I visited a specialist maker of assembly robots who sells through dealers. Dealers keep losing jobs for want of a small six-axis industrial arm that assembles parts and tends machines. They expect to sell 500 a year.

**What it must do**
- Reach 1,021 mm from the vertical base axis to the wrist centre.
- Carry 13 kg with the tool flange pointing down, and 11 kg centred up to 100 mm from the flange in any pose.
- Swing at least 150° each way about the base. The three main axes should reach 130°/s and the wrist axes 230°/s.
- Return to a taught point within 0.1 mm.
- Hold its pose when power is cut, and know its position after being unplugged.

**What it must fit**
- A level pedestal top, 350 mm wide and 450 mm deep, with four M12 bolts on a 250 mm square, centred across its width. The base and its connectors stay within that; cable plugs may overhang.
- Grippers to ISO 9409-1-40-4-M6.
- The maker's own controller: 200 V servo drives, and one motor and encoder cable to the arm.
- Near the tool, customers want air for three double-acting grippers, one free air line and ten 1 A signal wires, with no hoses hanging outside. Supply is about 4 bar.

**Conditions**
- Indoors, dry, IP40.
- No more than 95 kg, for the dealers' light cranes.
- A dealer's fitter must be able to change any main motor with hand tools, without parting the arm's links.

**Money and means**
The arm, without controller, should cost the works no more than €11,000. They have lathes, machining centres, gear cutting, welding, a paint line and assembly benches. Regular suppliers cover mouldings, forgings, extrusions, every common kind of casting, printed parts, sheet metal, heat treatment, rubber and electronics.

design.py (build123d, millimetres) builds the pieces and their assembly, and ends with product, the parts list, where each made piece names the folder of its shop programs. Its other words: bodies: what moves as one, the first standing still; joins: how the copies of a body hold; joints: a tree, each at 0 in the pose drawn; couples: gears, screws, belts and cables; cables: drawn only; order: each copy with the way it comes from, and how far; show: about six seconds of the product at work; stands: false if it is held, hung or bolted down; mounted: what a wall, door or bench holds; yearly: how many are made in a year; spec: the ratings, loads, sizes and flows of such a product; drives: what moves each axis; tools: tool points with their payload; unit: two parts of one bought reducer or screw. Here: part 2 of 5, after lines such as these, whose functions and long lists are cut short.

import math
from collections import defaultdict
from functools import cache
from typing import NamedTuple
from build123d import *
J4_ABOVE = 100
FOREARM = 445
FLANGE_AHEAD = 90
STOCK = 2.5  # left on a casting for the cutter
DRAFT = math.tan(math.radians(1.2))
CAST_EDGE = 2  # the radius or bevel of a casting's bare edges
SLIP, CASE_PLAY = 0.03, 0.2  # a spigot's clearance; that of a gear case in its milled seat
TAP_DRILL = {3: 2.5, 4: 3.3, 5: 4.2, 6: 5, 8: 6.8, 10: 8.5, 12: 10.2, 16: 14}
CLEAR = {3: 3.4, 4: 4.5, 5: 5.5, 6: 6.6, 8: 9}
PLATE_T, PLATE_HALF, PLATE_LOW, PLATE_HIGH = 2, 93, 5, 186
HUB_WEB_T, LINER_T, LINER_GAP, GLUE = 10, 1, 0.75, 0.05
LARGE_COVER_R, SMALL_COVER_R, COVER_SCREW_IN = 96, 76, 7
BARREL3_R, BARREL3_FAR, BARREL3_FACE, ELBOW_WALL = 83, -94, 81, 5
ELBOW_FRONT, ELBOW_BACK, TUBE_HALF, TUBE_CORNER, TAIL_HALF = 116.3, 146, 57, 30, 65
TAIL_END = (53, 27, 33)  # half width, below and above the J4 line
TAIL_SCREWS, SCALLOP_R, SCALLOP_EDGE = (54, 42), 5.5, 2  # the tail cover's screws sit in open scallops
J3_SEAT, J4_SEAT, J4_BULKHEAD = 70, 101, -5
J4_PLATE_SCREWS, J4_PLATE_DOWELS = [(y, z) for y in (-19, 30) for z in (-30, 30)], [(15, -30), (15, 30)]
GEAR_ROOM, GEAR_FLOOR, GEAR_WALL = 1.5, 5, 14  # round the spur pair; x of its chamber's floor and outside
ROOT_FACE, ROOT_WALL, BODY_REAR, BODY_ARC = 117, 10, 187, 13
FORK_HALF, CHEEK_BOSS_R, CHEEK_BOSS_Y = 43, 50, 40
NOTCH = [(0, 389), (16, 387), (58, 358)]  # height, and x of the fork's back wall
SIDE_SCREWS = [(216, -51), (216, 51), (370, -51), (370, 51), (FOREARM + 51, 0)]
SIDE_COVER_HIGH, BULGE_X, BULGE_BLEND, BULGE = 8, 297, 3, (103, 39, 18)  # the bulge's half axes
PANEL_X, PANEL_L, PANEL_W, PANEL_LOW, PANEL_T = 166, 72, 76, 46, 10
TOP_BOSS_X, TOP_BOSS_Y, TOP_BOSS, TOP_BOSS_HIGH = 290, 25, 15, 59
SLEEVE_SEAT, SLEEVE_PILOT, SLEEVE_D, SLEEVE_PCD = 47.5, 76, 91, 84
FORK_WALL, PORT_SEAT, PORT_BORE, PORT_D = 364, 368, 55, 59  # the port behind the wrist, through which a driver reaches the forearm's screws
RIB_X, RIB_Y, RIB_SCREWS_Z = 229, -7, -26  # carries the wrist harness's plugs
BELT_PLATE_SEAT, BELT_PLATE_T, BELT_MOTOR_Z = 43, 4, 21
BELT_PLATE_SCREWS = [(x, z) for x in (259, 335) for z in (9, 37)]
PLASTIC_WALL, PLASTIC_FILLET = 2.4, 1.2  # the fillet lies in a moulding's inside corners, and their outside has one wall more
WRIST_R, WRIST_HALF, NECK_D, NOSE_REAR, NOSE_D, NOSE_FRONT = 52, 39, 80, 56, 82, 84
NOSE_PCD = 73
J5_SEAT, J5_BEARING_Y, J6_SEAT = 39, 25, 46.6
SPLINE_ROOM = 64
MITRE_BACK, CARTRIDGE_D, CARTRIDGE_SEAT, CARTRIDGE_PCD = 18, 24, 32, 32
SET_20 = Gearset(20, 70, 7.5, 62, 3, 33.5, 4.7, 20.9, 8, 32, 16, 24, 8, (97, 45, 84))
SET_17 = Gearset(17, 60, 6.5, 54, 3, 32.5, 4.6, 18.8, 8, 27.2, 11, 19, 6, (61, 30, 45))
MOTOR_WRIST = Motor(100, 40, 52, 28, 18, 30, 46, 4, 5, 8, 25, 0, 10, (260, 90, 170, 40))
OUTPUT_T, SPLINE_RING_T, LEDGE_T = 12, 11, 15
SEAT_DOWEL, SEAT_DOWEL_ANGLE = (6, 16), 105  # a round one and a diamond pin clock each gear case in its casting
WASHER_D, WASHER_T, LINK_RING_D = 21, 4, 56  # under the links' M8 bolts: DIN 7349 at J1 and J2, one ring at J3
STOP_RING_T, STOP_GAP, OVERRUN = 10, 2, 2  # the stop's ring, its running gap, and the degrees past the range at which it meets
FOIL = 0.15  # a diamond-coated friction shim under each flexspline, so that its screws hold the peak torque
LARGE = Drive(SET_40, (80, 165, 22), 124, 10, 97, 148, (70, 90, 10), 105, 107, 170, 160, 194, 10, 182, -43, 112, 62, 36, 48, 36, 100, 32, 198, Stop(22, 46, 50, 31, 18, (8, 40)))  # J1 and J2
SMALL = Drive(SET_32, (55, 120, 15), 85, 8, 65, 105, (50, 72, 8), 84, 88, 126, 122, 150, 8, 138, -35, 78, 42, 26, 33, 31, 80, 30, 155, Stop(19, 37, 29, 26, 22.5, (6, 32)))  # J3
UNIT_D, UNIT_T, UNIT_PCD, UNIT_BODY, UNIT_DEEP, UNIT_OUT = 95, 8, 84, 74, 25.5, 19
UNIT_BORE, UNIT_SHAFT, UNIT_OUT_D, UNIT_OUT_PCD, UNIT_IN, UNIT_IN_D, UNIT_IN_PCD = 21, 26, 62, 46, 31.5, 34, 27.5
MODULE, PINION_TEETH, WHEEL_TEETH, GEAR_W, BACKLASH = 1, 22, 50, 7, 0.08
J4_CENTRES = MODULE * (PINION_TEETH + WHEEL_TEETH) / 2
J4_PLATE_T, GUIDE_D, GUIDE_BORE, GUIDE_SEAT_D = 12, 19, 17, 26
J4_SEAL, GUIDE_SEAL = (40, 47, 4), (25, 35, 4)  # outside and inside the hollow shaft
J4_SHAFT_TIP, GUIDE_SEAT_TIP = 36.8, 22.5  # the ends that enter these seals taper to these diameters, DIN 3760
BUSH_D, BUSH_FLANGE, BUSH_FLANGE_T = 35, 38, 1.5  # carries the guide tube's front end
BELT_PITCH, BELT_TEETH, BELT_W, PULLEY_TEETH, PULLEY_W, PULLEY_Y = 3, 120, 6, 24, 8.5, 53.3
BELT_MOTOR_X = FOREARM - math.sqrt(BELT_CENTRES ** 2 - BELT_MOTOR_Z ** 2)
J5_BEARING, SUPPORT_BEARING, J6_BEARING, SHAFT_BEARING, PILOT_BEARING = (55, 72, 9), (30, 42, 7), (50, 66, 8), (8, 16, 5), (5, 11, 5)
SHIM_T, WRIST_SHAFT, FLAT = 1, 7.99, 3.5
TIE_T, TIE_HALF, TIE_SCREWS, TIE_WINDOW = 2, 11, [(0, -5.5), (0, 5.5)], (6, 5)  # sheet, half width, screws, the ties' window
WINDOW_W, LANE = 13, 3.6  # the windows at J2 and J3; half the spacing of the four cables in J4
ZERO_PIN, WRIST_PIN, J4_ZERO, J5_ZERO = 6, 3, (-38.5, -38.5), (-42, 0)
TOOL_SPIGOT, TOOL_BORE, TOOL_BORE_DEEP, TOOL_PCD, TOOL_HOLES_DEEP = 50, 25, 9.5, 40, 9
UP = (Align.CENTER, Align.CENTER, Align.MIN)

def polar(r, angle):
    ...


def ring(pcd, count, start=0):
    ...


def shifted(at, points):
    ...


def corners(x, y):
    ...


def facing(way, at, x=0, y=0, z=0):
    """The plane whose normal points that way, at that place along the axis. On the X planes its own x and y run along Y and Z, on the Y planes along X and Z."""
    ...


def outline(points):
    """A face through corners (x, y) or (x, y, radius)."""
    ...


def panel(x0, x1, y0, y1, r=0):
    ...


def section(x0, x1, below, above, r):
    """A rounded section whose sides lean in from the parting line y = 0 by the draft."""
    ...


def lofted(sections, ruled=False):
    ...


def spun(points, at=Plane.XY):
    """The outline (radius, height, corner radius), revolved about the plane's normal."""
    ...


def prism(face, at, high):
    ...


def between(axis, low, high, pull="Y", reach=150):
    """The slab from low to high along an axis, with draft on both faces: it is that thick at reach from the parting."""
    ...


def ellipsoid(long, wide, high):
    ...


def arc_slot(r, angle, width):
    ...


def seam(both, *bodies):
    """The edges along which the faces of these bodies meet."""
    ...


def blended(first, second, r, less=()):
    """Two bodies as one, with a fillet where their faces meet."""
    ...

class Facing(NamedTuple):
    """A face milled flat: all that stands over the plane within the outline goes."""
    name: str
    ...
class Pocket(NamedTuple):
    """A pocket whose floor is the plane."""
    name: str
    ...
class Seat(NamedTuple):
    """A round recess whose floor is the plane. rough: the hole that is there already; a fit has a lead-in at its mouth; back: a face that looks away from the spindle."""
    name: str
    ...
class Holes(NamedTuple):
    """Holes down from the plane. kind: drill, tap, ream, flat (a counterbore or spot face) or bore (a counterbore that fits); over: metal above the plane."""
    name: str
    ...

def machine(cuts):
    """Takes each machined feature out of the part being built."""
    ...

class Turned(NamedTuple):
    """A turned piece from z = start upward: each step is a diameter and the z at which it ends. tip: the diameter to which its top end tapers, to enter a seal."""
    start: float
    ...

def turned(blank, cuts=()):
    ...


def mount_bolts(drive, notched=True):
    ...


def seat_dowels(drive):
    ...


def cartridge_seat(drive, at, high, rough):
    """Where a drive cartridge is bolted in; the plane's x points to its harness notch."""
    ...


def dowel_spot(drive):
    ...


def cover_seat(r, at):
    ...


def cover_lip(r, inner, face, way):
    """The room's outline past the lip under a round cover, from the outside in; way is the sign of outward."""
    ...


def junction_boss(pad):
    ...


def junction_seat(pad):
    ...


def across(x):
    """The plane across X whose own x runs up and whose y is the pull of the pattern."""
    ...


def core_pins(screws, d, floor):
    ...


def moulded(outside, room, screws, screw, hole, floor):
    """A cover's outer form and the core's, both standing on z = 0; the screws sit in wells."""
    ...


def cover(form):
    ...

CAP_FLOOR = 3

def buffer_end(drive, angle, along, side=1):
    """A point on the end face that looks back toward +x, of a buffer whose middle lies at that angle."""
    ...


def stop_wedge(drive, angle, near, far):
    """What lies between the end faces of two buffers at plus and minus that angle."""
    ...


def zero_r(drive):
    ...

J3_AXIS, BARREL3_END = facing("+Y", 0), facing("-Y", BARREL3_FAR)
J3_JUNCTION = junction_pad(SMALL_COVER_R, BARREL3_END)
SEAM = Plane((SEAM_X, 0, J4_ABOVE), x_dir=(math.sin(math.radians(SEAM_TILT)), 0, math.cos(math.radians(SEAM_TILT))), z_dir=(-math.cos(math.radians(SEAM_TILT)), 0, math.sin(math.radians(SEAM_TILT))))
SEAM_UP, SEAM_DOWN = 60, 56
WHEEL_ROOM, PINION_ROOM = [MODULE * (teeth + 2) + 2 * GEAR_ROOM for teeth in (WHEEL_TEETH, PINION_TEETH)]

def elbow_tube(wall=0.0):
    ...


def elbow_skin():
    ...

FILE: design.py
@cache
def elbow_room():
    inner, pilot, j4 = BARREL3_R - ELBOW_WALL - 1, SMALL.pilot / 2 - STOCK, facing("+X", 0, z=J4_ABOVE)
    with BuildPart() as room:
        add(elbow_tube(ELBOW_WALL))
        add(spun([(UNIT_BODY / 2 - STOCK, J4_SEAT - 11, 2), (80, J4_SEAT - 11), (80, 130), (UNIT_D / 2 - 1, 130), (UNIT_D / 2 - 1, J4_SEAT + STOCK), (UNIT_BODY / 2 - STOCK, J4_SEAT + STOCK)], j4), mode=Mode.SUBTRACT)
        add([Solid.make_cylinder(11, 22, SEAM.offset(-14).shift_origin(SEAM.from_local_coords((z * 1.1, y * 1.1, -14)))) for y, z in corners(*TAIL_SCREWS)], mode=Mode.SUBTRACT)
        add(spun([*cover_lip(SMALL_COVER_R, inner, BARREL3_FAR, -1), (inner + 2, 0), (inner + 0.2, BARREL3_FACE + 9), (0, BARREL3_FACE + 9)], J3_AXIS))
        add(spun([(pilot, J3_SEAT - LEDGE_T, 3), (inner + 4, J3_SEAT - LEDGE_T), (inner + 4, J3_SEAT + STOCK), (pilot, J3_SEAT + STOCK)], J3_AXIS), mode=Mode.SUBTRACT)
        add(junction_boss(J3_JUNCTION), mode=Mode.SUBTRACT)
        with BuildPart(mode=Mode.SUBTRACT):  # the bulkhead for the J4 motor plate, swollen round the spur pair's chamber
            extrude(j4.offset(J4_BULKHEAD - 2) * panel(-70, 70, -41, 70), 11)
            with BuildSketch(j4):
                Circle(WHEEL_ROOM / 2 + ELBOW_WALL)
                with Locations((-J4_CENTRES, 0)):
                    Circle(PINION_ROOM / 2 + ELBOW_WALL - 1)
            extrude(amount=GEAR_WALL)
            add(Solid.make_cylinder(J4_SEAL[0] / 2 + 1 - STOCK, 40, j4.offset(-20)), mode=Mode.SUBTRACT)
    return room.part


J4_PLATE_OUTLINE = [(38, -37, 11), (38, 37, 11), (-37, 37, 11), (-J4_CENTRES - 19.5, 21, 11), (-J4_CENTRES - 19.5, -21, 11), (-37, -37, 11)]


def elbow_cuts():
    ledge, front, bulkhead = J3_AXIS.offset(J3_SEAT), facing("+X", J4_SEAT, z=J4_ABOVE), facing("-X", J4_BULKHEAD, z=J4_ABOVE)
    floor, cored = facing("-X", GEAR_FLOOR, z=J4_ABOVE), J4_SEAL[0] + 2 - 2 * STOCK
    return [Seat("barrel face", J3_AXIS.offset(BARREL3_FACE), 2 * BARREL3_R + 6, STOCK + 0.5, 2 * BARREL3_R - 14),
            *cartridge_seat(SMALL, ledge, BARREL3_FACE - J3_SEAT, SMALL.pilot - 2 * STOCK),
            Pocket("harness window", ledge.offset(-LEDGE_T - 2), arc_slot(SMALL.loop_r, SMALL.window, WINDOW_W), LEDGE_T + 2, 12),
            *cover_seat(SMALL_COVER_R, BARREL3_END),
            *junction_seat(J3_JUNCTION),
            Facing("front face", facing("+X", ELBOW_FRONT, z=J4_ABOVE), panel(-60, 60, -60, 60)),
            Seat("J4 unit seat", front, UNIT_D + 2, ELBOW_FRONT - J4_SEAT, UNIT_BODY - 2 * STOCK),
            Seat("J4 unit pilot", front.offset(-13), UNIT_BODY, 13, UNIT_BODY - 2 * STOCK, fit=True),
            Holes("J4 unit screws", front, ring(UNIT_PCD, 12, 15), 3, 11, "tap", True),
            Holes("zero pin", facing("+X", ELBOW_FRONT, z=J4_ABOVE), [J4_ZERO], ZERO_PIN, 8, "ream"),
            Seat("wheel chamber", floor, WHEEL_ROOM, GEAR_FLOOR - J4_BULKHEAD, cored),
            Seat("pinion chamber", facing("-X", GEAR_FLOOR, y=-J4_CENTRES, z=J4_ABOVE), PINION_ROOM, GEAR_FLOOR - J4_BULKHEAD),
            Holes("pinion hub room", floor, [(J4_CENTRES, 0)], 19, 5.5, "flat"),
            Seat("seal seat", floor.offset(-J4_SEAL[2]), J4_SEAL[1], J4_SEAL[2], cored, fit=True),
            Seat("shaft way", facing("-X", GEAR_WALL + 1, z=J4_ABOVE), J4_SEAL[0] + 2, GEAR_WALL + 1 - GEAR_FLOOR - J4_SEAL[2], cored),
            Pocket("J4 plate face", bulkhead, outline([(-y - math.copysign(0.5, y), z + math.copysign(2, z), r) for y, z, r in J4_PLATE_OUTLINE]), 3),
            Holes("J4 plate screws", bulkhead, [(-y, z) for y, z in J4_PLATE_SCREWS], 5, 9, "tap", True),
            Holes("J4 plate dowels", bulkhead, [(-y, z) for y, z in J4_PLATE_DOWELS], 4, 9, "ream", True),
            Facing("cover face", SEAM, panel(-SEAM_DOWN - 8, SEAM_UP + 6, -TAIL_HALF - 4, TAIL_HALF + 4)),
            Holes("cover screws", SEAM, corners(*TAIL_SCREWS[::-1]), 4, 8, "tap")]


def make_elbow():
    with BuildPart() as elbow:
        add(elbow_skin())
        add(elbow_room(), mode=Mode.SUBTRACT)
        machine(elbow_cuts())
    return elbow.part


def scallop(x, y, floor, r, high=90):
    """A recess for a screw's head, open to the cover's corner, or with a greater r the wall round it."""
    def plan(r):
        return panel(*[end for at in (x, y) for end in sorted((at - math.copysign(r, at), 2 * at))], r)
    recess = lofted([Pos(0, 0, floor + z) * plan(r + z * DRAFT) for z in (0, high)], True)
    return recess.fillet(PLASTIC_FILLET, recess.faces().sort_by(Axis.Z)[0].edges())


@cache
def elbow_cover_form():
    """Standing on the seam, which is its z = 0."""
    screws = corners(*TAIL_SCREWS[::-1])

    def solid(wall):
        half, down, up = TAIL_END
        end = SEAM.location.inverse() * Pos(0, 0, J4_ABOVE) * across(-ELBOW_BACK + wall).location
        cut = lambda down, up, half, r: panel(-down + wall, up - 1.15 * wall, -half + wall, half - wall, r - wall)
        rim = cut(SEAM_DOWN, SEAM_UP + 0.8, TAIL_HALF, TUBE_CORNER)
        body = lofted([rim, Pos(0, 0, 38) * Rot(0, -9, 0) * cut(SEAM_DOWN - 1.8, SEAM_UP - 20, TAIL_HALF - 3.6, TUBE_CORNER - 4), end * cut(down, up, half, 18)])
        body = body.fillet(9 - wall, body.faces().filter_by(GeomType.PLANE).sort_by(Axis.Z)[-1].edges())
        recesses = Compound([scallop(x, y, -CAP_FLOOR if wall else CAP_FLOOR, SCALLOP_R + wall) for x, y in screws])
        form = body.cut(*recesses.solids()).solid()
        return form.fillet(PLASTIC_FILLET if wall else SCALLOP_EDGE, [e for e in seam(form, body, recesses) if e.center().Z > 1])
    return solid(0), [solid(PLASTIC_WALL), *core_pins(screws, CLEAR[4], CAP_FLOOR)]


def make_elbow_cover():
    return cover(elbow_cover_form())


# ---------------------------------------------------------------- Forearm (on the J4 line, x from J3)

def side_outline(inset=0.0):
    """The forearm's side: round at the fork's tips, an arc at the rear."""
    half = TUBE_HALF - inset
    with BuildSketch() as side:
        with BuildLine():
            ThreePointArc((FOREARM, -half), (FOREARM + half, 0), (FOREARM, half))
            Line((FOREARM, half), (BODY_REAR + BODY_ARC + inset / 2, half))
            ThreePointArc((BODY_REAR + BODY_ARC + inset / 2, half), (BODY_REAR + inset, 0), (BODY_REAR + BODY_ARC + inset / 2, -half))
            Line((BODY_REAR + BODY_ARC + inset / 2, -half), (FOREARM, -half))
        make_face()
        fillet(side.vertices().group_by(Axis.X)[0], max(9 - inset, 2))
    return side.sketch.face()


def fork_gap(half, grow=0.0):
    rows = [(-z, x) for z, x in NOTCH[:0:-1]] + NOTCH
    return lofted([Pos(0, 0, z) * panel(x - 1.15 * grow, FOREARM + 90, -half - grow - abs(z) * DRAFT, half + grow + abs(z) * DRAFT, 10 + grow) for z, x in rows], True)


SIDES = [("+Y", 1), ("-Y", -1)]


def on_side(side, points):
    """Points (x, z) of the left side, on that side's plane; the right side is the left one turned over about J4."""
    return [(-side * x, side * z) for x, z in points]


@cache
def forearm_skin():
    body, gap = (prism(side_outline(), facing("-Y", 70), 140) & between("Y", -TUBE_HALF - 1.5, TUBE_HALF + 1.5, "Z", TUBE_HALF)).solid(), fork_gap(FORK_HALF)
    fork = body.cut(gap).solid()
    with BuildPart() as skin:
        add(fork.fillet(CAST_EDGE, seam(fork, body, gap)))
        add(prism(section(-TUBE_HALF + 0.1, TUBE_HALF - 0.1, TUBE_HALF - 0.4, TUBE_HALF - 0.4, TUBE_CORNER), facing("+X", ROOT_FACE - 6), 100) & between("X", ROOT_FACE - 1.5, 300, "Z", TUBE_HALF))
        add(Solid.make_cylinder(CHEEK_BOSS_R, 100, facing("+Y", -50, x=FOREARM)).cut(fork_gap(CHEEK_BOSS_Y - STOCK)).solids())
        for y in (-TOP_BOSS_Y, TOP_BOSS_Y):
            extrude(facing("+Z", TUBE_HALF - 1, x=TOP_BOSS_X, y=y) * panel(-TOP_BOSS / 2, TOP_BOSS / 2, -TOP_BOSS / 2, TOP_BOSS / 2, 3), TOP_BOSS_HIGH - TUBE_HALF + 2.5, taper=3)
    return skin.part


def panel_opening():
    return panel(PANEL_X - 29, PANEL_X + 29, -31.5, 32, 3)


@cache
def forearm_room():
    web, inner = BELT_PLATE_SEAT + 2, TUBE_HALF - 6
    with BuildPart() as room:
        add(prism(panel(-inner, inner, -inner, PANEL_LOW - 8, 24), facing("+X", ROOT_FACE + ROOT_WALL + 1.5), 76))
        add(prism(panel(-35, 35, -inner, inner, 5), facing("+X", FORK_WALL), PANEL_X + PANEL_L / 2 + 6 - FORK_WALL))
        add(prism(panel(-35, 35, -inner, PANEL_LOW - 8, 5), facing("+X", 190), 30))
        for way, side in SIDES:
            with BuildPart():  # the belt's pocket, with windows for the motors and the harness
                add(prism(side_outline(6), facing("-Y", web + 25 if side > 0 else -web), 25))
                add(prism(panel(352, 520, -60, 60), facing("-Y", web + 5 if side > 0 else -web + 1), 6), mode=Mode.SUBTRACT)
                with Locations(*[facing("+Y", 0, x=x + 3 * (z == 0), z=1.06 * z) for x, z in SIDE_SCREWS]):
                    Cylinder(8, 160, mode=Mode.SUBTRACT)
                for x0, x1, half in ((RIB_X - 21, RIB_X + 21, 42), (267, 327, 44)):
                    add(prism(panel(x0, x1, -half, half, 5), facing("-Y", web + 2 if side > 0 else -33), web - 31))
        add(fork_gap(FORK_HALF - 4, 6), mode=Mode.SUBTRACT)
        add(Solid.make_cylinder(SLEEVE_PILOT / 2 - STOCK, 120, facing("+Y", -60, x=FOREARM)))
        add(spun([(0, FORK_WALL - 2), (PORT_BORE / 2, FORK_WALL - 2), (PORT_BORE / 2, PORT_SEAT), (PORT_D / 2, PORT_SEAT), (PORT_D / 2, NOTCH[0][1] + 2), (0, NOTCH[0][1] + 2)], facing("+X", 0)))
        add(prism(panel(-TIE_HALF, TIE_HALF, -inner - 5, RIB_SCREWS_Z + 6, 4), facing("+Y", RIB_Y + 2, x=RIB_X), -11), mode=Mode.SUBTRACT)
        with Locations(*[(TOP_BOSS_X, y, inner - 3) for y in (-TOP_BOSS_Y, TOP_BOSS_Y)]):
            Cylinder(7, 6, align=UP, mode=Mode.SUBTRACT)
        add(prism(panel_opening(), Plane.XY.offset(30), 35))
        add(Solid.make_cylinder(15, 30, facing("+X", ROOT_FACE - 9)))
    return room.part


PANEL_SCREWS = corners(PANEL_L / 2 - 4, PANEL_W / 2 - 4)
RIB_SCREWS, J4_DOWEL = [(x, RIB_SCREWS_Z) for _, x in TIE_SCREWS], polar(UNIT_OUT_PCD / 2, 22.5)


def forearm_cuts():
    root, out = facing("-X", ROOT_FACE), J4_SEAT + UNIT_OUT
    cuts = []
    for way, side in SIDES:
        face, seat, web = facing(way, side * TUBE_HALF), facing(way, side * SLEEVE_SEAT, x=FOREARM), facing(way, side * BELT_PLATE_SEAT)
        (x0, z0), (x1, z1) = on_side(side, [(250, -1), (347, 45)])
        cuts += [Facing("cover face", face, panel(*sorted(-side * x for x in (ROOT_FACE + 62, FOREARM + 62)), -60, 60)),
                 Seat("sleeve seat", seat, SLEEVE_D + 1, TUBE_HALF - SLEEVE_SEAT, SLEEVE_PILOT - 2 * STOCK),
                 Seat("sleeve pilot", seat.offset(-10), SLEEVE_PILOT, 10, SLEEVE_PILOT - 2 * STOCK, fit=True),
                 Seat("cheek face", facing(SIDES[side > 0][0], side * CHEEK_BOSS_Y, x=FOREARM), 2 * CHEEK_BOSS_R + 3, STOCK + 1.5, SLEEVE_PILOT, back=True),
                 Holes("sleeve screws", seat, ring(SLEEVE_PCD, 6, 30), 3, SLEEVE_SEAT - CHEEK_BOSS_Y, "tap", True),
                 Holes("sleeve dowel" if side > 0 else "zero pin", seat, [J5_ZERO], WRIST_PIN, SLEEVE_SEAT - CHEEK_BOSS_Y, "ream", True),
                 Pocket("motor plate face", web, panel(*sorted((x0, x1)), *sorted((z0, z1)), 5), 3, 8),
                 Holes("motor plate screws", web, on_side(side, BELT_PLATE_SCREWS), 4, 9, "tap", True),
                 Holes("cover screws", face, on_side(side, SIDE_SCREWS), 3, 6.5, "tap")]
    bosses, rib = facing("+Z", TOP_BOSS_HIGH, x=TOP_BOSS_X), facing("+Y", RIB_Y, x=RIB_X)
    return [*cuts,
            Pocket("plug plate face", rib, panel(-TIE_HALF - 6, TIE_HALF + 6, RIB_SCREWS_Z - 9, RIB_SCREWS_Z + 13, 8), STOCK, 12),
            Holes("plug plate screws", rib, RIB_SCREWS, 4, 9, "tap", True),
            Facing("root face", root, panel(-60, 60, -60, 60)),
            Seat("J4 pilot", facing("-X", out), UNIT_OUT_D, out - ROOT_FACE, 30, fit=True),
            Seat("guide bush flange", facing("-X", out + BUSH_FLANGE_T), BUSH_FLANGE + 0.2, BUSH_FLANGE_T, 30),
            Seat("guide bush seat", facing("-X", ROOT_FACE + ROOT_WALL + 3), BUSH_D, ROOT_WALL - BUSH_FLANGE_T, 30, fit=True),
            Seat("bolt seat", facing("+X", ROOT_FACE + ROOT_WALL), UNIT_OUT_PCD + 10, 2, BUSH_D, back=True),
            Holes("J4 bolts", facing("-X", out), ring(UNIT_OUT_PCD, 8), CLEAR[4], ROOT_WALL - 1, through=True),
            Holes("J4 dowel", facing("-X", out), [(-J4_DOWEL[0], J4_DOWEL[1])], 4, ROOT_FACE + ROOT_WALL + 2 - out, "ream", True),
            Holes("zero pin", root, [(-J4_ZERO[0], J4_ZERO[1])], ZERO_PIN, ROOT_WALL + 2, "ream", True),
            Pocket("panel recess", facing("+Z", PANEL_LOW, x=PANEL_X), panel(-PANEL_L / 2 - 0.5, PANEL_L / 2 + 0.5, -PANEL_W / 2 - 0.5, PANEL_W / 2 + 0.5, 4.5), TUBE_HALF - PANEL_LOW + 1, 8),
            Holes("panel screws", facing("+Z", PANEL_LOW, x=PANEL_X), PANEL_SCREWS, 3, 6, "tap"),
            Facing("boss faces", bosses, panel(-12, 12, -36, 36), 3),
            Holes("tooling threads", bosses, [(0, -TOP_BOSS_Y), (0, TOP_BOSS_Y)], 5, 7, "tap")]


def make_forearm():
    with BuildPart() as forearm:
        add(forearm_skin())
        add(forearm_room(), mode=Mode.SUBTRACT)
        machine(forearm_cuts())
    return forearm.part


SIDE_COVER_WALL, SIDE_COVER_FLOOR = 2, 2.5
SIDE_COVER_HOLE = 3.6  # ISO 273 coarse, for the shrinkage over the cover's length


@cache
def forearm_cover_form():
    def solid(wall):
        low, high = -bool(wall), SIDE_COVER_HIGH - wall
        with BuildPart() as form:
            add(lofted([Pos(0, 0, z) * side_outline(0.2 + wall + 0.1 * z) for z in (low, high)], True))
            fillet(form.faces().sort_by(Axis.Z)[-1].edges(), 5 - wall)
        bulge = ellipsoid(*[a - wall for a in BULGE]).translate((BULGE_X, 0, 0)) & prism(panel(0, 600, -60, 60), Plane.XY.offset(3), 30)
        return blended(form.part.solid(), bulge.solid(), BULGE_BLEND + wall)
    return moulded(solid(0), solid(SIDE_COVER_WALL), SIDE_SCREWS, 3, SIDE_COVER_HOLE, SIDE_COVER_FLOOR)


def make_forearm_cover():
    return cover(forearm_cover_form())


PORT_SQUEEZE = 1.8


@cache
def fork_plug_form():
    """It stands on the port's seat, and its face lies flush with the fork's back wall."""
    def solid(wall):
        r, seat = (PORT_D + PORT_SQUEEZE) / 2 - wall, facing("+X", PORT_SEAT - bool(wall))
        return Solid.make_cone(r, r - 30 * DRAFT / 2, 30, seat).cut(fork_gap(FORK_HALF, wall)).moved(facing("+X", PORT_SEAT).location.inverse())
    return solid(0), [solid(CAP_FLOOR)]


def make_fork_plug():
    return cover(fork_plug_form())


# ---------------------------------------------------------------- Wrist housing (the wrist's centre at the origin)

J5_CUP_END = J5_SEAT + SET_20.cup_end - FOIL  # the face under the flexspline's friction shim
MITRE_ROOM = 10


@cache
def wrist_skin():
    half = WRIST_HALF + 2
    with BuildPart() as skin:
        add(spun([(0, -half), (WRIST_R - 0.4, -half), (WRIST_R - 0.4 + half * DRAFT, 0), (WRIST_R - 0.4, half), (0, half)], facing("+Y", 0)))
        add(Solid.make_cylinder(NECK_D / 2, NOSE_REAR + 9, facing("+X", 0)) & between("X", -9, NOSE_REAR + 1.5, reach=NECK_D / 2))
        add(spun([(0, J5_CUP_END + 2), (24, J5_CUP_END + 2, 3), (26, J5_BEARING_Y + 2, 2), (33, J5_BEARING_Y + 2, 2), (34, half + 1), (0, half + 1)], facing("+Y", 0)), mode=Mode.SUBTRACT)
        add(spun([(0, 1), (12.5, 1, 3), (15, half + 1), (0, half + 1)], facing("-Y", 0)), mode=Mode.SUBTRACT)
    return skin.part


J6_SCREWS = [polar(SET_17.pcd / 2, a) for a in range(15, 360, 30) if abs(polar(1, a)[0]) < 0.9]

def wrist_cuts():
    left, right, front = facing("+Y", 0), facing("-Y", 0), facing("+X", 0)
    spline, support = J6_SEAT - SET_17.width - 0.5, WRIST_HALF - 1 - SUPPORT_BEARING[2]
    return [Facing("left face", left.offset(WRIST_HALF), panel(-62, 55, -55, 55), 3),
            Seat("J5 bearing seat", left.offset(J5_BEARING_Y), J5_BEARING[1], J5_BEARING[2], 50, fit=True),
            Seat("sleeve clearance", left.offset(J5_BEARING_Y + J5_BEARING[2]), SLEEVE_PILOT + 1, WRIST_HALF - J5_BEARING_Y - J5_BEARING[2], 64),
            Seat("inner ring relief", left.offset(J5_BEARING_Y - 1), 67, 1, 48),
            Seat("cup room", left.offset(J5_CUP_END), 54, J5_BEARING_Y - 1 - J5_CUP_END),
            Seat("clamp ring pilot", left.offset(MITRE_ROOM - 4), SET_20.boss_bore, J5_CUP_END - MITRE_ROOM + 4, fit=True),
            Holes("flexspline screws", left.offset(J5_CUP_END), ring(SET_20.boss_pcd, 8, 22.5), 3, J5_CUP_END - MITRE_ROOM, "tap", True),
            Facing("right face", right.offset(WRIST_HALF), panel(-55, 62, -55, 55), 3),
            Seat("support bearing seat", right.offset(support), SUPPORT_BEARING[1], WRIST_HALF - support, 28, fit=True),
            Seat("inner ring relief", right.offset(support - 1), 38, 1, 28),
            Seat("mitre room", right.offset(-MITRE_ROOM), 33, support - 1 + MITRE_ROOM),
            Holes("zero pin", right.offset(WRIST_HALF), [J5_ZERO], WRIST_PIN, 6, "ream"),
            Facing("nose face", front.offset(NOSE_REAR), panel(-43, 43, -43, 43), 4),
            Seat("nose pilot", front.offset(spline), SPLINE_ROOM, NOSE_REAR - spline, fit=True),
            Seat("cartridge seat", front.offset(CARTRIDGE_SEAT), 43, spline - CARTRIDGE_SEAT),
            Seat("cartridge pilot", front.offset(6), CARTRIDGE_D, CARTRIDGE_SEAT - 6, fit=True),
            Holes("cartridge screws", front.offset(CARTRIDGE_SEAT), ring(CARTRIDGE_PCD, 4, 45), 3, 8.5, "tap"),
            Holes("room for the spline's screws", front.offset(spline), J6_SCREWS, 7, 3, "flat"),
            Holes("nose screws", front.offset(NOSE_REAR), ring(NOSE_PCD, 8, 22.5), 3, 11.5, "tap")]


def make_wrist_housing():
    with BuildPart() as wrist:
        add(wrist_skin())
        machine(wrist_cuts())
    return wrist.part


# ---------------------------------------------------------------- The cartridges of J1, J2 and J3

CASE_RIM, GLAND_DEEP, ORING_CORD, CLAMP_T, RING_SINK = 5, 1.5, 2, 3, 5.4
RING_SCREW, ADAPTER_SCREW = 5, 5  # in both rings of the crossed roller bearings; of the motor adapters and their vents
STOP_DOWEL_OUT, DOWEL_NIP = 9, 0.03  # how far a stop's dowels reach into its ring; the undersize of the reamer for their press fit in the gear case
DOWEL_PLAY, DOWEL_SLIDE = 0.2, 1  # they pass the bearing's outer ring with this play; one sits in a reamed hole of the stop's ring, the other in a radial slot that is this much longer than wide


def cup_floor(drive):
    return round(drive.gears.cup_end - 1.3)


def gear_case_blank(drive):
    floor, seat, (seal_d, seal_od, seal_w) = cup_floor(drive), drive.bearing_seat, drive.seal
    return Turned(seat - 4, [(drive.case_d, -drive.flange_t), (drive.flange_d, 0), (drive.pilot - CASE_PLAY, CASE_RIM)],
                  [(drive.bearing[1] + SLIP, seat), (drive.rollers + 4, seat + 1), (seal_d + 8, floor - seal_w), (seal_od, floor), (drive.cup_room, -GLAND_DEEP), (drive.oring + 2 * ORING_CORD, 0), (drive.gears.d, CASE_RIM)])


def stop_dowels(drive, turned_over_by=None):
    """Opposite each other, between the outer ring's screws; or as a piece sees them that is turned over, and round by that angle."""
    angle = 180 / drive.ring_holes * (drive.ring_holes - 3)
    return ring(drive.outer_pcd, 2, angle if turned_over_by is None else turned_over_by - angle)


def gear_case_cuts(drive):
    gears, (dowel, length) = drive.gears, drive.stop.dowel
    return [Pocket("harness notch", facing("+Z", -drive.flange_t - 0.5), arc_slot(drive.loop_r + 3.5, drive.window, 20), drive.flange_t + 0.5, 12),
            Holes("mounting holes", facing("+Z", 0), mount_bolts(drive), CLEAR[gears.screw], drive.flange_t, through=True),
            Holes("spline threads", facing("+Z", 0), ring(gears.pcd, 12), gears.screw, 2.5 * gears.screw, "tap"),
            Holes("outer ring threads", facing("-Z", drive.bearing_seat), ring(drive.outer_pcd, drive.ring_holes), RING_SCREW, 15 if drive is LARGE else 12, "tap"),
            Holes("stop dowels", facing("-Z", drive.bearing_seat), stop_dowels(drive, 0), dowel - DOWEL_NIP, length - drive.bearing[2] - STOP_DOWEL_OUT + 0.5, "ream"),
            Holes("seat dowels", facing("-Z", -drive.flange_t), seat_dowels(drive), SEAT_DOWEL[0], drive.flange_t, "ream", True)]


def make_gear_case(drive):
    return turned(gear_case_blank(drive), gear_case_cuts(drive))


def output_flange_blank(drive):
    gears = drive.gears
    return Turned(drive.link_face - 5, [(drive.link_pilot - SLIP, drive.link_face), (drive.out_d, drive.bearing_face), (drive.bearing[0] - 0.02, drive.bearing_seat), (drive.seal[0], gears.cup_end - FOIL), (gears.boss_bore - SLIP, gears.cup_end + 4)])


def output_flange_cuts(drive):
    gears, face, (x, y), blank = drive.gears, facing("-Z", drive.link_face), dowel_spot(drive), output_flange_blank(drive)
    tip = blank.outside[-1][1]
    return [Holes("inner ring holes", face, ring(drive.inner_pcd, drive.ring_holes), CLEAR[RING_SCREW], OUTPUT_T, through=True),
            Holes("counterbores", face, ring(drive.inner_pcd, drive.ring_holes), 9.5, RING_SINK, "flat"),
            Holes("link threads", face, ring(drive.link_pcd, 8, 22.5), 8, 15, "tap"),
            Holes("dowel", face, [(x, -y)], 6, 6, "ream"),
            Holes("flexspline threads", facing("+Z", gears.cup_end - FOIL), ring(gears.boss_pcd, gears.boss_holes), gears.screw, 12, "tap"),
            Holes("grease way", facing("+Z", tip), [(0, 0)], 8, tip - blank.start - 10),
            Holes("grease nipple", facing("-Z", blank.start), [(0, 0)], 6, 10, "tap", True)]


def make_output_flange(drive):
    return turned(output_flange_blank(drive), output_flange_cuts(drive))


# The spline ring and its twelve screws stay on the gear case. The motor comes out with its adapter and wave generator, by four screws.

def adapter_screws(drive):
    return ring(drive.gears.pcd + 2, 4, 15)


def spline_screw_seat(drive):
    return drive.ring_top - drive.gears.screw - 0.5


def spline_ring_blank(drive):
    gears, top = drive.gears, drive.ring_top
    return Turned(CASE_RIM + 1, [(gears.d + 6, top)], [(gears.d, gears.width), (drive.oring + 2 * ORING_CORD, gears.width + GLAND_DEEP), (round(gears.pitch_d) + 1, gears.width + 3),
                                                       (drive.motor_way, top - GLAND_DEEP), (drive.motor_way + 2.6 * ORING_CORD, top)])


def spline_ring_cuts(drive):
    gears, top = drive.gears, facing("+Z", drive.ring_top)
    return [Holes("spline holes", top, ring(gears.pcd, 12), CLEAR[gears.screw], SPLINE_RING_T, through=True),
            Holes("counterbores", top, ring(gears.pcd, 12), HEAD[gears.screw][0] + 1, drive.ring_top - spline_screw_seat(drive), "flat"),
            Holes("adapter threads", top, adapter_screws(drive), ADAPTER_SCREW, SPLINE_RING_T, "tap", True)]


def make_spline_ring(drive):
    return turned(spline_ring_blank(drive), spline_ring_cuts(drive))


def grease_vent(drive, motor):
    return [(0, (motor.frame + drive.motor_way) / 4)]


def motor_adapter_blank(drive, motor):
    return Turned(drive.gears.width + 3, [(drive.motor_way - SLIP, drive.ring_top), (drive.gears.d + 6, drive.motor_face)], [(motor.spigot, drive.motor_face)])


def motor_adapter_cuts(drive, motor):
    face = facing("+Z", drive.motor_face)
    return [Holes("flange holes", face, adapter_screws(drive), CLEAR[ADAPTER_SCREW], drive.motor_face - drive.ring_top, through=True),
            Holes("motor threads", face, ring(motor.pcd, 4, 45), motor.screw, 10.5, "tap"),
            Holes("grease vent", face, grease_vent(drive, motor), ADAPTER_SCREW, drive.motor_face - motor_adapter_blank(drive, motor).start, "tap", True)]


def make_motor_adapter(drive, motor):
    return turned(motor_adapter_blank(drive, motor), motor_adapter_cuts(drive, motor))


def flat_piece(shape, thick, cuts=()):
    with BuildPart() as plate:
        extrude(shape, thick)
        machine(cuts)
    return plate.part


def pierced(edge, *holes):
    """A flat outline with round holes: each is a diameter and its places."""
    with BuildSketch() as flat:
        add(edge)
        for d, places in holes:
            with Locations(*places):
                Circle(d / 2, mode=Mode.SUBTRACT)
    return flat.sketch.face()


def disc(d):
    return Face(Wire.make_circle(d / 2))


def clamp_ring_flat(gears):
    return pierced(disc(gears.boss_d), (gears.boss_bore, [(0, 0)]), (CLEAR[gears.screw], ring(gears.boss_pcd, gears.boss_holes)))


def make_clamp_ring(gears):
    return flat_piece(clamp_ring_flat(gears), CLAMP_T)


def make_friction_shim(gears):
    return flat_piece(pierced(disc(gears.boss_d), (gears.boss_bore + 0.2, [(0, 0)]), (CLEAR[gears.screw] + 0.1, ring(gears.boss_pcd, gears.boss_holes))), FOIL)


LINK_RING = Turned(0, [(LINK_RING_D, WASHER_T)], [(SMALL.link_pilot + 1, WASHER_T)], 0.3)
LINK_RING_CUTS = [Holes("bolt holes", facing("+Z", WASHER_T), ring(SMALL.link_pcd, 8, 22.5), CLEAR[8], WASHER_T, through=True)]


def make_link_ring():
    return turned(LINK_RING, LINK_RING_CUTS)


# The stop sector is one piece with its ring, which all the outer ring's screws clamp and two dowels key to the gear case; z = 0 is the bearing's face.
# At full speed and load J2 brings 66 J in its links and 63 in rotor and wave generator, J3 36 and 20. A buffer takes 3 J to each cm3 as it yields by 30%:
# 145 J at J2 and 57 at J3. The arm's weight takes that to 34% at most. The blow peaks at 1,600 and 850 N m; the screws' friction holds 1,100 and 630, and the dowels the rest.
BUFFER_FLOOR = 5


def stop_top(drive):
    return STOP_RING_T + 1 + drive.stop.high


def stop_sector_blank(drive):
    top = stop_top(drive)
    return Turned(-2, [(drive.case_d - 2 * (LINER_T + GLUE), top)], [(drive.bearing[1] + 0.2, 0), (drive.rollers + 4, 1), (drive.out_d + 2 * STOP_GAP, top)])


def sector_ends(drive):
    stop, along = drive.stop, (drive.out_d + drive.stop.wide) / 2 + STOP_GAP
    return [Plane((*buffer_end(drive, stop.spread, along, side), stop_top(drive) - stop.high / 2), x_dir=(0, 0, 1), z_dir=(*polar(1, side * (stop.spread + 90)), 0)) for side in (-1, 1)]


def stop_sector_cuts(drive):
    top, face = facing("+Z", stop_top(drive)), facing("+Z", STOP_RING_T)
    bolts = ring(drive.outer_pcd, drive.ring_holes, drive.stop.clock)
    (pinned, (u, v)), dowel = stop_dowels(drive, drive.stop.clock), drive.stop.dowel[0]
    slot = Pos(u, v) * SlotOverall(dowel + DOWEL_SLIDE, dowel, rotation=math.degrees(math.atan2(v, u))).face()
    root = drive.out_d / 2 - 6
    x, y = buffer_end(drive, drive.stop.spread, root)
    free = pierced(disc(drive.case_d + 20), (drive.out_d - 28, [(0, 0)])).cut(stop_wedge(drive, drive.stop.spread, root, drive.case_d), panel(0, x, -y, y)).face()
    return [Pocket("all but the sector", face, free, top.origin.Z - STOP_RING_T),
            Holes("screw holes", face, bolts, CLEAR[RING_SCREW], STOP_RING_T, through=True),
            Holes("counterbores", face, bolts, 9.5, RING_SINK, "flat"),
            Holes("dowel hole", face, [pinned], dowel, STOP_RING_T, "ream", True),
            Pocket("dowel slot", face.offset(-STOP_RING_T - 0.5), slot, STOP_RING_T + 0.5, dowel - 2),
            Holes("zero pin", top, [(zero_r(drive), 0)], ZERO_PIN, 8, "ream"),
            *[Holes("buffer thread", end, [(0, 0)], 4, 6.2, "tap") for end in sector_ends(drive)]]


def make_stop_sector(drive):
    return turned(stop_sector_blank(drive), stop_sector_cuts(drive))


# ---------------------------------------------------------------- J4, along its axis from J3

J4_MOTOR_FACE, J4_INPUT = J4_BULKHEAD - J4_PLATE_T, J4_SEAT - UNIT_IN
WHEEL_X = J4_BULKHEAD + GEAR_ROOM
PINION_HUB, PINION_SET = 6, WHEEL_X + GEAR_W + 2.8
# The reducer's two input bearings alone carry the shaft; the mesh presses on it with 90 N at most, and only seals touch its rear end.
J4_SHAFT = Turned(WHEEL_X, [(MODULE * (WHEEL_TEETH + 2), WHEEL_X + GEAR_W), (J4_SEAL[0], J4_INPUT + 3)],
                  [(GUIDE_SEAL[1], WHEEL_X + GUIDE_SEAL[2]), (UNIT_IN_D, J4_INPUT - 4), (UNIT_BORE, J4_INPUT), (UNIT_IN_D, J4_INPUT + 3)], 0.3, J4_SHAFT_TIP)
J4_SHAFT_CUTS = [Holes("input holes", facing("+Z", J4_INPUT), ring(UNIT_IN_PCD, 6), CLEAR[3], 4, through=True)]
J4_PINION = Turned(WHEEL_X - 0.5, [(MODULE * (PINION_TEETH + 2), WHEEL_X + GEAR_W), (16, WHEEL_X + GEAR_W + PINION_HUB)], [(MOTOR_WRIST.shaft, WHEEL_X + GEAR_W + PINION_HUB)], 0.3)
J4_PINION_CUTS = [Holes("set screw", facing("+X", 8, z=PINION_SET), [(0, 0)], 3, 4.5, "tap", True)]
GUIDE_START, GUIDE_END, BUSH_START = J4_MOTOR_FACE - 4, ROOT_FACE + ROOT_WALL, J4_SEAT + UNIT_OUT  # the tube stands out of its seat, so that the harness touches no steel
GUIDE_L, GUIDE_SEAT_END = GUIDE_END - GUIDE_START, J4_MOTOR_FACE + 25
GUIDE_SEAT = Turned(J4_MOTOR_FACE - 2, [(GUIDE_SEAT_D + 3, J4_MOTOR_FACE), (GUIDE_SEAT_D + 0.06, J4_BULKHEAD), (GUIDE_SEAL[0], GUIDE_SEAT_END)], [(GUIDE_D + 0.15, GUIDE_SEAT_END)], 1, GUIDE_SEAT_TIP)  # the bore leaves a bond line for epoxy
GUIDE_BUSH = Turned(BUSH_START, [(BUSH_FLANGE, BUSH_START + BUSH_FLANGE_T), (BUSH_D + 0.08, GUIDE_END + 5)], [(UNIT_SHAFT + 2, BUSH_START + 2), (GUIDE_D + 0.3, GUIDE_END + 1), (GUIDE_BORE, GUIDE_END + 5)], 1)
NIPPLE, VENT = (0, 21), (0, -21)


def tooth_flank(teeth, r):
    """Half a tooth's angle at radius r, in degrees, for a 20 degree involute."""
    involute = lambda a: math.tan(a) - a
    base = MODULE * teeth / 2 * math.cos(math.radians(20))
    return math.degrees((math.pi / 2 - BACKLASH / MODULE) / teeth + involute(math.radians(20)) - involute(math.acos(min(base / r, 1))))


def tooth_gaps(teeth, low, high):
    pitch_r, half = MODULE * teeth / 2, 180 / teeth
    root, tip = pitch_r - 1.25 * MODULE, pitch_r + MODULE + 0.2
    radii = [max(root + 0.3, pitch_r * math.cos(math.radians(20))), pitch_r, tip]
    flank = [polar(r, half - tooth_flank(teeth, r)) for r in radii]
    floor = polar(root, half - tooth_flank(teeth, radii[0]) - 0.2)
    with BuildSketch(Plane.XY.offset(low)) as gap:
        with BuildLine():
            for side in (1, -1):
                ThreePointArc(*[(x, side * y) for x, y in flank])
            Polyline(flank[0], floor, (floor[0], -floor[1]), (flank[0][0], -flank[0][1]))
            Line(flank[2], (flank[2][0], -flank[2][1]))
        make_face()
    one = Solid.extrude(gap.sketch.face(), (0, 0, high - low))
    return [one.rotate(Axis.Z, half + 2 * half * k) for k in range(teeth)]


def make_j4_shaft():
    with BuildPart() as shaft:
        add(turned(J4_SHAFT, J4_SHAFT_CUTS))
        add(tooth_gaps(WHEEL_TEETH, WHEEL_X - 0.2, WHEEL_X + GEAR_W + 0.2), mode=Mode.SUBTRACT)
    return shaft.part


def make_j4_pinion():
    with BuildPart() as pinion:
        add(turned(J4_PINION, J4_PINION_CUTS))
        add(tooth_gaps(PINION_TEETH, WHEEL_X - 1, WHEEL_X + GEAR_W + 0.2), mode=Mode.SUBTRACT)
    return pinion.part


MOTOR_BOLTS = ring(MOTOR_WRIST.pcd, 2, 45)


def j4_plate_cuts():
    """The plate's z = 0 is the motor's face; its x runs along the elbow's Y."""
    front = facing("+Z", J4_PLATE_T)
    return [Seat("guide seat bore", facing("-Z", J4_PLATE_T + 0.5), GUIDE_SEAT_D, J4_PLATE_T + 0.5, fit=True),
            Holes("grease nipple", front, [NIPPLE], 6, J4_PLATE_T, "tap", True),
            Holes("vent screw", front, [VENT], 4, J4_PLATE_T, "tap", True),
            Holes("plate screws", front, J4_PLATE_SCREWS, CLEAR[5], J4_PLATE_T, through=True),
            Holes("dowels", front, J4_PLATE_DOWELS, 4, J4_PLATE_T, "ream", True),
            Holes("motor shaft", front, [(-J4_CENTRES, 0)], 12, J4_PLATE_T, through=True),
            Seat("motor pilot", facing("-Z", 3, x=-J4_CENTRES), MOTOR_WRIST.spigot, 3, 12, fit=True),
            Holes("motor threads", facing("-Z", 0), [(-y - J4_CENTRES, x) for x, y in MOTOR_BOLTS], MOTOR_WRIST.screw, 7.5, "tap")]


def make_j4_motor_plate():
    return flat_piece(outline(J4_PLATE_OUTLINE), J4_PLATE_T, j4_plate_cuts())


def make_guide_seat():
    return turned(GUIDE_SEAT)


def make_guide_bush():
    return turned(GUIDE_BUSH)


def make_guide_tube():
    return flat_piece(pierced(disc(GUIDE_D), (GUIDE_BORE, [(0, 0)])), GUIDE_L)


# ---------------------------------------------------------------- J5 and J6, each along its axis from the wrist's centre

SLEEVE_TOP, CAP5_SINK = SLEEVE_SEAT + 3, 2.4
OUTER_BEARING = PULLEY_Y - SHIM_T - SHAFT_BEARING[2]  # where the bearing behind a pulley begins
INNER_BEARING = MITRE_BACK + SHIM_T
J5_WAVE = OUTER_BEARING - SHIM_T
J5_CLAMP = J5_SEAT + SET_20.boss_top
J5_SLEEVE = Turned(J5_BEARING_Y, [(J5_BEARING[0] + 0.01, J5_BEARING_Y + J5_BEARING[2]), (58, J5_BEARING_Y + J5_BEARING[2] + 0.5), (SLEEVE_PILOT - SLIP, SLEEVE_SEAT), (SLEEVE_D, SLEEVE_TOP)], [(52, J5_SEAT), (SET_20.d, SLEEVE_TOP)], 0.3)
SLEEVE_HOLES = Holes("flange holes", facing("+Z", SLEEVE_TOP), ring(SLEEVE_PCD, 6, 30), CLEAR[3], SLEEVE_TOP - SLEEVE_SEAT, through=True)
CROSS_HOUSING_CUTS = [SLEEVE_HOLES._replace(points=[*SLEEVE_HOLES.points, J5_ZERO])]
J5_SLEEVE_CUTS = [SLEEVE_HOLES, Holes("dowel", SLEEVE_HOLES.at, [J5_ZERO], WRIST_PIN, SLEEVE_HOLES.deep, "ream", True), Holes("spline threads", facing("+Z", J5_SEAT), ring(SET_20.pcd, 12), 3, 4.5, "tap", True)]
J5_CAP_TOP = PULLEY_Y - 0.3
J5_CAP = Turned(J5_SEAT + SET_20.width, [(SET_20.d - SLIP, J5_CAP_TOP)], [(52, OUTER_BEARING), (SHAFT_BEARING[1], PULLEY_Y - SHIM_T), (13.6, J5_CAP_TOP)], 0.3)
J5_CAP_CUTS = [Holes("spline holes", facing("+Z", J5_CAP_TOP), ring(SET_20.pcd, 12), CLEAR[3], J5_CAP_TOP - J5_CAP.start, through=True), Holes("counterbores", facing("+Z", J5_CAP_TOP), ring(SET_20.pcd, 12), 6, CAP5_SINK, "flat")]
J5_PILOT = J5_CLAMP + CLAMP_T - PILOT_BEARING[2]
J5_CLAMP_RING = Turned(J5_CUP_END - 3.5, [(SET_20.boss_bore - SLIP, J5_CLAMP), (SET_20.boss_d, J5_CLAMP + CLAMP_T)], [(9, J5_PILOT), (PILOT_BEARING[1], J5_CLAMP + CLAMP_T)], 0.3)
J5_CLAMP_CUTS = [Holes("flexspline holes", facing("+Z", J5_CLAMP + CLAMP_T), ring(SET_20.boss_pcd, 8), CLEAR[3], CLAMP_T, through=True)]
J5_HUB = J5_WAVE - SET_20.width - SET_20.hub_over
SHAFT_END = PULLEY_Y + PULLEY_W
J5_SHAFT = Turned(J5_PILOT, [(PILOT_BEARING[0] - 0.01, J5_CLAMP + CLAMP_T), (6.8, J5_CLAMP + CLAMP_T + 1), (11, J5_HUB), (WRIST_SHAFT, SHAFT_END)], edge=0.3)
SUPPORT_Y = WRIST_HALF - 1 - SUPPORT_BEARING[2]
PLAY_SHIM = 0.5  # picked from 0.2 to 0.8, to take up the wrist's end play in the fork
CROSS_HOUSING = Turned(INNER_BEARING, [(CARTRIDGE_D, SUPPORT_Y - 1), (SUPPORT_BEARING[0] + 0.01, WRIST_HALF - 1 + PLAY_SHIM), (33.5, CHEEK_BOSS_Y), (SLEEVE_PILOT - SLIP, SLEEVE_SEAT), (SLEEVE_D, SLEEVE_TOP), (CARTRIDGE_D, PULLEY_Y - SHIM_T)],
                       [(SHAFT_BEARING[1], INNER_BEARING + SHAFT_BEARING[2]), (13.6, OUTER_BEARING), (SHAFT_BEARING[1], PULLEY_Y - SHIM_T)], 0.3)
SHAFT_TOE, MITRE_SET = 8, 14.7
CROSS_SHAFT = Turned(SHAFT_TOE, [(WRIST_SHAFT, SHAFT_END)], edge=0.3)
J6_HUB = J6_SEAT - SET_17.width - SET_17.hub_over
J6_CARTRIDGE = Turned(INNER_BEARING, [(CARTRIDGE_D - SLIP, CARTRIDGE_SEAT), (40, J6_HUB - 0.5)], [(SHAFT_BEARING[1], INNER_BEARING + SHAFT_BEARING[2]), (13.6, J6_HUB - SHIM_T - SHAFT_BEARING[2]), (SHAFT_BEARING[1], J6_HUB - 0.5)], 0.3)
J6_CARTRIDGE_CUTS = [Holes("flange holes", facing("+Z", J6_HUB - 0.5), ring(CARTRIDGE_PCD, 4, 45), CLEAR[3], J6_HUB - 0.5 - CARTRIDGE_SEAT, through=True)]
J6_SHAFT = Turned(SHAFT_TOE, [(WRIST_SHAFT, J6_HUB - SHIM_T), (10.5, J6_HUB), (WRIST_SHAFT, J6_SEAT - 0.3)], edge=0.3)
J6_CUP_END, J6_BEARING_X, NOSE_SPLIT = J6_SEAT - SET_17.cup_end, 71, 78
NOSE_TOP = NOSE_SPLIT - 0.2  # short of the nose ring, which so clamps the bearing
J6_SEAL, J6_FRONT = (55, 63, 4), J6_BEARING_X + J6_BEARING[2]
NOSE = Turned(J6_SEAT - 3, [(SPLINE_ROOM - SLIP, NOSE_REAR), (NOSE_D, NOSE_TOP)], [(SET_17.d + SLIP, J6_SEAT), (46, J6_CUP_END - 2), (62, J6_BEARING_X), (J6_BEARING[1], NOSE_TOP)])
NOSE_CUTS = [Holes("nose screws", facing("+Z", NOSE_TOP), ring(NOSE_PCD, 8, 22.5), CLEAR[3], NOSE_TOP - NOSE_REAR, through=True), Holes("spline threads", facing("-Z", J6_SEAT), J6_SCREWS, 3, 6.5, "tap")]
NOSE_RING = Turned(NOSE_SPLIT, [(NOSE_D, NOSE_FRONT)], [(J6_BEARING[1], J6_FRONT), (61.5, NOSE_FRONT - J6_SEAL[2]), (J6_SEAL[1], NOSE_FRONT)])
NOSE_SINK, TOOL_SINK = 3.2, 3.5
TOOL_CLEAR = 3.2  # ISO 273 fine: the shanks keep the heads off their counterbores, which the tool's bore leaves no room to widen
NOSE_RING_CUTS = [Holes("nose screws", facing("+Z", NOSE_FRONT), ring(NOSE_PCD, 8, 22.5), CLEAR[3], NOSE_FRONT - NOSE_SPLIT, through=True), Holes("counterbores", facing("+Z", NOSE_FRONT), ring(NOSE_PCD, 8, 22.5), 6, NOSE_SINK, "flat")]
TOOL_FLOOR = FLANGE_AHEAD - TOOL_BORE_DEEP
# Flange and disc meet in the middle of the bearing, and eight screws close to its inner ring clamp that between them.
# The flange's back is faced to suit the bearing, for a nip of 0.02; it is drawn flush
DISC_FRONT, DISC_SCREWS = J6_BEARING_X + J6_BEARING[2] / 2, ring(41, 8, 22.5)
TOOL_FLANGE = Turned(DISC_FRONT, [(J6_BEARING[0] + 0.01, J6_FRONT), (J6_SEAL[0], NOSE_FRONT), (TOOL_SPIGOT - 0.02, FLANGE_AHEAD)], [(SET_17.boss_bore, TOOL_FLOOR), (TOOL_BORE, FLANGE_AHEAD)], 0.3)
TOOL_FLANGE_CUTS = [Holes("tool threads", facing("+Z", FLANGE_AHEAD), ring(TOOL_PCD, 4, 45), 6, TOOL_HOLES_DEEP, "tap"),
                    Holes("tool dowel", facing("+Z", FLANGE_AHEAD), [(TOOL_PCD / 2, 0)], 6, TOOL_HOLES_DEEP, "ream"),
                    Holes("flexspline holes", facing("+Z", TOOL_FLOOR), ring(SET_17.boss_pcd, 6), TOOL_CLEAR, TOOL_FLOOR - DISC_FRONT, through=True),
                    Holes("counterbores", facing("+Z", TOOL_FLOOR), ring(SET_17.boss_pcd, 6), 5.8, TOOL_SINK, "flat"),
                    Holes("disc threads", facing("-Z", DISC_FRONT), DISC_SCREWS, 3, 6.5, "tap")]
DISC_BACK = J6_CUP_END + 1
FLANGE_DISC = Turned(J6_CUP_END - 3, [(SET_17.boss_bore - SLIP, J6_CUP_END + FOIL), (27, DISC_BACK), (54, J6_BEARING_X), (J6_BEARING[0] + 0.01, DISC_FRONT), (SET_17.boss_bore - 0.2, DISC_FRONT + 3)], edge=0.3)
FLANGE_DISC_CUTS = [Holes("flexspline holes", facing("-Z", J6_CUP_END), ring(SET_17.boss_pcd, 6), CLEAR[3], DISC_FRONT - J6_CUP_END, through=True),
                    Holes("clamp screws", facing("-Z", DISC_BACK), DISC_SCREWS, CLEAR[3], DISC_FRONT - DISC_BACK, through=True),
                    Holes("counterbores", facing("-Z", DISC_BACK), DISC_SCREWS, 6, NOSE_SINK, "flat")]
NUT_RING_T = 4
NUT_RING_CUTS = [Holes("flexspline threads", facing("+Z", NUT_RING_T), ring(SET_17.boss_pcd, 6), 3, NUT_RING_T, "tap", True)]


def shaft_flat(low, high):
    """A flat for a set screw, toward +x."""
    return Pocket("flat", facing("+X", FLAT), panel(-6, 6, low, high, 2), 1, 4)


def j5_shaft_cuts():
    return [shaft_flat(J5_HUB + 0.3, J5_HUB + 5), shaft_flat(PULLEY_Y + 1.5, SHAFT_END - 1.5)]


def cross_shaft_cuts():
    return [shaft_flat(MITRE_SET - 2.5, MITRE_SET + 2.5), shaft_flat(PULLEY_Y + 1.5, SHAFT_END - 1.5)]


def j6_shaft_cuts():
    return [shaft_flat(MITRE_SET - 2.5, MITRE_SET + 2.5), shaft_flat(J6_HUB + 1, J6_SEAT + 3), Holes("end thread", facing("+Z", J6_SEAT - 0.3), [(0, 0)], 3, 6.5, "tap")]


def make_j5_sleeve():
    return turned(J5_SLEEVE, J5_SLEEVE_CUTS)


def make_j5_cap():
    return turned(J5_CAP, J5_CAP_CUTS)


def make_j5_clamp_ring():
    return turned(J5_CLAMP_RING, J5_CLAMP_CUTS)


def make_j5_shaft():
    return turned(J5_SHAFT, j5_shaft_cuts())


def make_cross_housing():
    return turned(CROSS_HOUSING, CROSS_HOUSING_CUTS)


def make_cross_shaft():
    return turned(CROSS_SHAFT, cross_shaft_cuts())


def make_j6_cartridge():
    return turned(J6_CARTRIDGE, J6_CARTRIDGE_CUTS)


def make_j6_shaft():
    return turned(J6_SHAFT, j6_shaft_cuts())


def make_nose():
    return turned(NOSE, NOSE_CUTS)


def make_nose_ring():
    return turned(NOSE_RING, NOSE_RING_CUTS)


def make_tool_flange():
    return turned(TOOL_FLANGE, TOOL_FLANGE_CUTS)


def make_flange_disc():
    return turned(FLANGE_DISC, FLANGE_DISC_CUTS)


def nut_ring_flat():
    return pierced(disc(27), (12, [(0, 0)]))


def make_nut_ring():
    return flat_piece(nut_ring_flat(), NUT_RING_T, NUT_RING_CUTS)


BELT_PLATE_CUTS = [Holes("motor threads", facing("+Z", BELT_PLATE_T), [(BELT_MOTOR_X - x, y - BELT_MOTOR_Z) for x, y in MOTOR_BOLTS], MOTOR_WRIST.screw, BELT_PLATE_T, "tap", True)]


def belt_plate_flat():
    """It slides 3 toward the wrist, to get the belt over the flanges, and 1 away from it for tension. Its y is the forearm's -Z."""
    with BuildSketch() as flat:
        add(pierced(panel(251, 344, -44, 0, 5), (MOTOR_WRIST.spigot + 0.3, [(BELT_MOTOR_X, -BELT_MOTOR_Z)])))
        with Locations(*[(x - 1, -z) for x, z in BELT_PLATE_SCREWS]):
            SlotCenterToCenter(4, CLEAR[4], mode=Mode.SUBTRACT)
    return flat.sketch.face()


def make_belt_plate():
    return flat_piece(belt_plate_flat(), BELT_PLATE_T, BELT_PLATE_CUTS)


# ---------------------------------------------------------------- User panel: it is the valves' manifold too

VALVES_X, VALVE, VALVE_SCREWS = (0, 11, 22), (10, -28, 31, 15), (-6, 28)  # width, from y, to y, height
EXHAUST_Y, PORT_A_Y, SUPPLY_Y, PORT_B_Y, GALLERY, GALLERY_Z, PLUG = 0, 7, 14, 21, 2.5, 5, 4
OUTLETS, DIRECT_OUTLET, OUTLET_DEEP = [(x, y) for x in VALVES_X for y in (PORT_A_Y, PORT_B_Y)], (-13, 25), 8
INLETS, USER_SOCKET, PANEL_SINK = [(-23, SUPPLY_Y), (-23, DIRECT_OUTLET[1])], (-17, -18), 3.2


def user_panel_cuts():
    top, under, below = facing("+Z", PANEL_T), facing("-Z", 0), lambda points: [(x, -y) for x, y in points]
    front, rear = facing("+X", PANEL_L / 2, z=GALLERY_Z), facing("-X", -PANEL_L / 2, z=GALLERY_Z)
    return [Holes("panel screws", top, PANEL_SCREWS, CLEAR[3], PANEL_T, through=True),
            Holes("counterbores", top, PANEL_SCREWS, 6, PANEL_SINK, "flat"),
            Holes("socket thread", top, [USER_SOCKET], 16, PANEL_T, "tap", True),
            Holes("outlet passages", top, OUTLETS, GALLERY, PANEL_T, through=True),
            Holes("outlet seats", top, OUTLETS, 8, OUTLET_DEEP, "bore"),
            Holes("direct outlet seat", top, [DIRECT_OUTLET], 10, OUTLET_DEEP, "bore"),
            Holes("exhaust vent", top, [(30, EXHAUST_Y)], GALLERY, PANEL_T - GALLERY_Z),
            Holes("valve ports", under, below([(x, y) for x in VALVES_X for y in (EXHAUST_Y, SUPPLY_Y)]), 2, GALLERY_Z),
            Holes("valve screws", under, below([(x, y) for x in VALVES_X for y in VALVE_SCREWS]), 3, 6, "tap"),
            Holes("inlets", under, below(INLETS), 5, 5, "tap"),
            Holes("exhaust and supply galleries", front, [(EXHAUST_Y, 0), (SUPPLY_Y, 0)], TAP_DRILL[PLUG], PANEL_L / 2 + 1),
            Holes("gallery plug", front, [(SUPPLY_Y, 0)], PLUG, 5.5, "tap"),
            Holes("supply gallery", rear, [(-SUPPLY_Y, 0)], TAP_DRILL[PLUG], PANEL_L / 2 + 1),
            Holes("direct gallery", rear, [(-DIRECT_OUTLET[1], 0)], TAP_DRILL[PLUG], PANEL_L / 2 + DIRECT_OUTLET[0]),
            Holes("gallery plugs", rear, [(-y, 0) for _, y in INLETS], PLUG, 5.5, "tap")]


def user_panel_outline():
    return panel(-PANEL_L / 2, PANEL_L / 2, -PANEL_W / 2, PANEL_W / 2, 4)


def make_user_panel():
    return flat_piece(user_panel_outline(), PANEL_T, user_panel_cuts())


# ---------------------------------------------------------------- The base's plates; on the rear one x runs along -Y and y is the height

MOTOR_SOCKET, BASE_SOCKET, AIR_INLETS, EARTH = (-37, 60), (20, 60), [(62, 42), (62, 78)], (20, 96)
SOCKETS = {"motor": (45, 16, 57, 44.5, 4), "user": (28, 8, 35, 27, 3)}  # shell, how far it stands out, flange, screws' square, screw
BOARD_AT, BOARD, BOARD_HOLES, STANDOFF = (36, 140), (64, 46, 1.6), (28, 19), 8
BATTERY_AT, HOLDER, HOLDER_EARS, CELL, KEEPER_T = (-38, 140), (49, 56, 16), 29, (14.3, 50.3), 2


def socket_screws(kind):
    return corners(SOCKETS[kind][3] / 2, SOCKETS[kind][3] / 2)


HOLDER_SCREWS = [(-HOLDER_EARS, 0), (HOLDER_EARS, 0)]
CONNECTOR_PLATE_CUTS = [Holes("standoff holes", facing("+Z", PLATE_T), shifted(BOARD_AT, corners(*BOARD_HOLES)) + shifted(BATTERY_AT, HOLDER_SCREWS), 4.2, PLATE_T, "ream", True)]
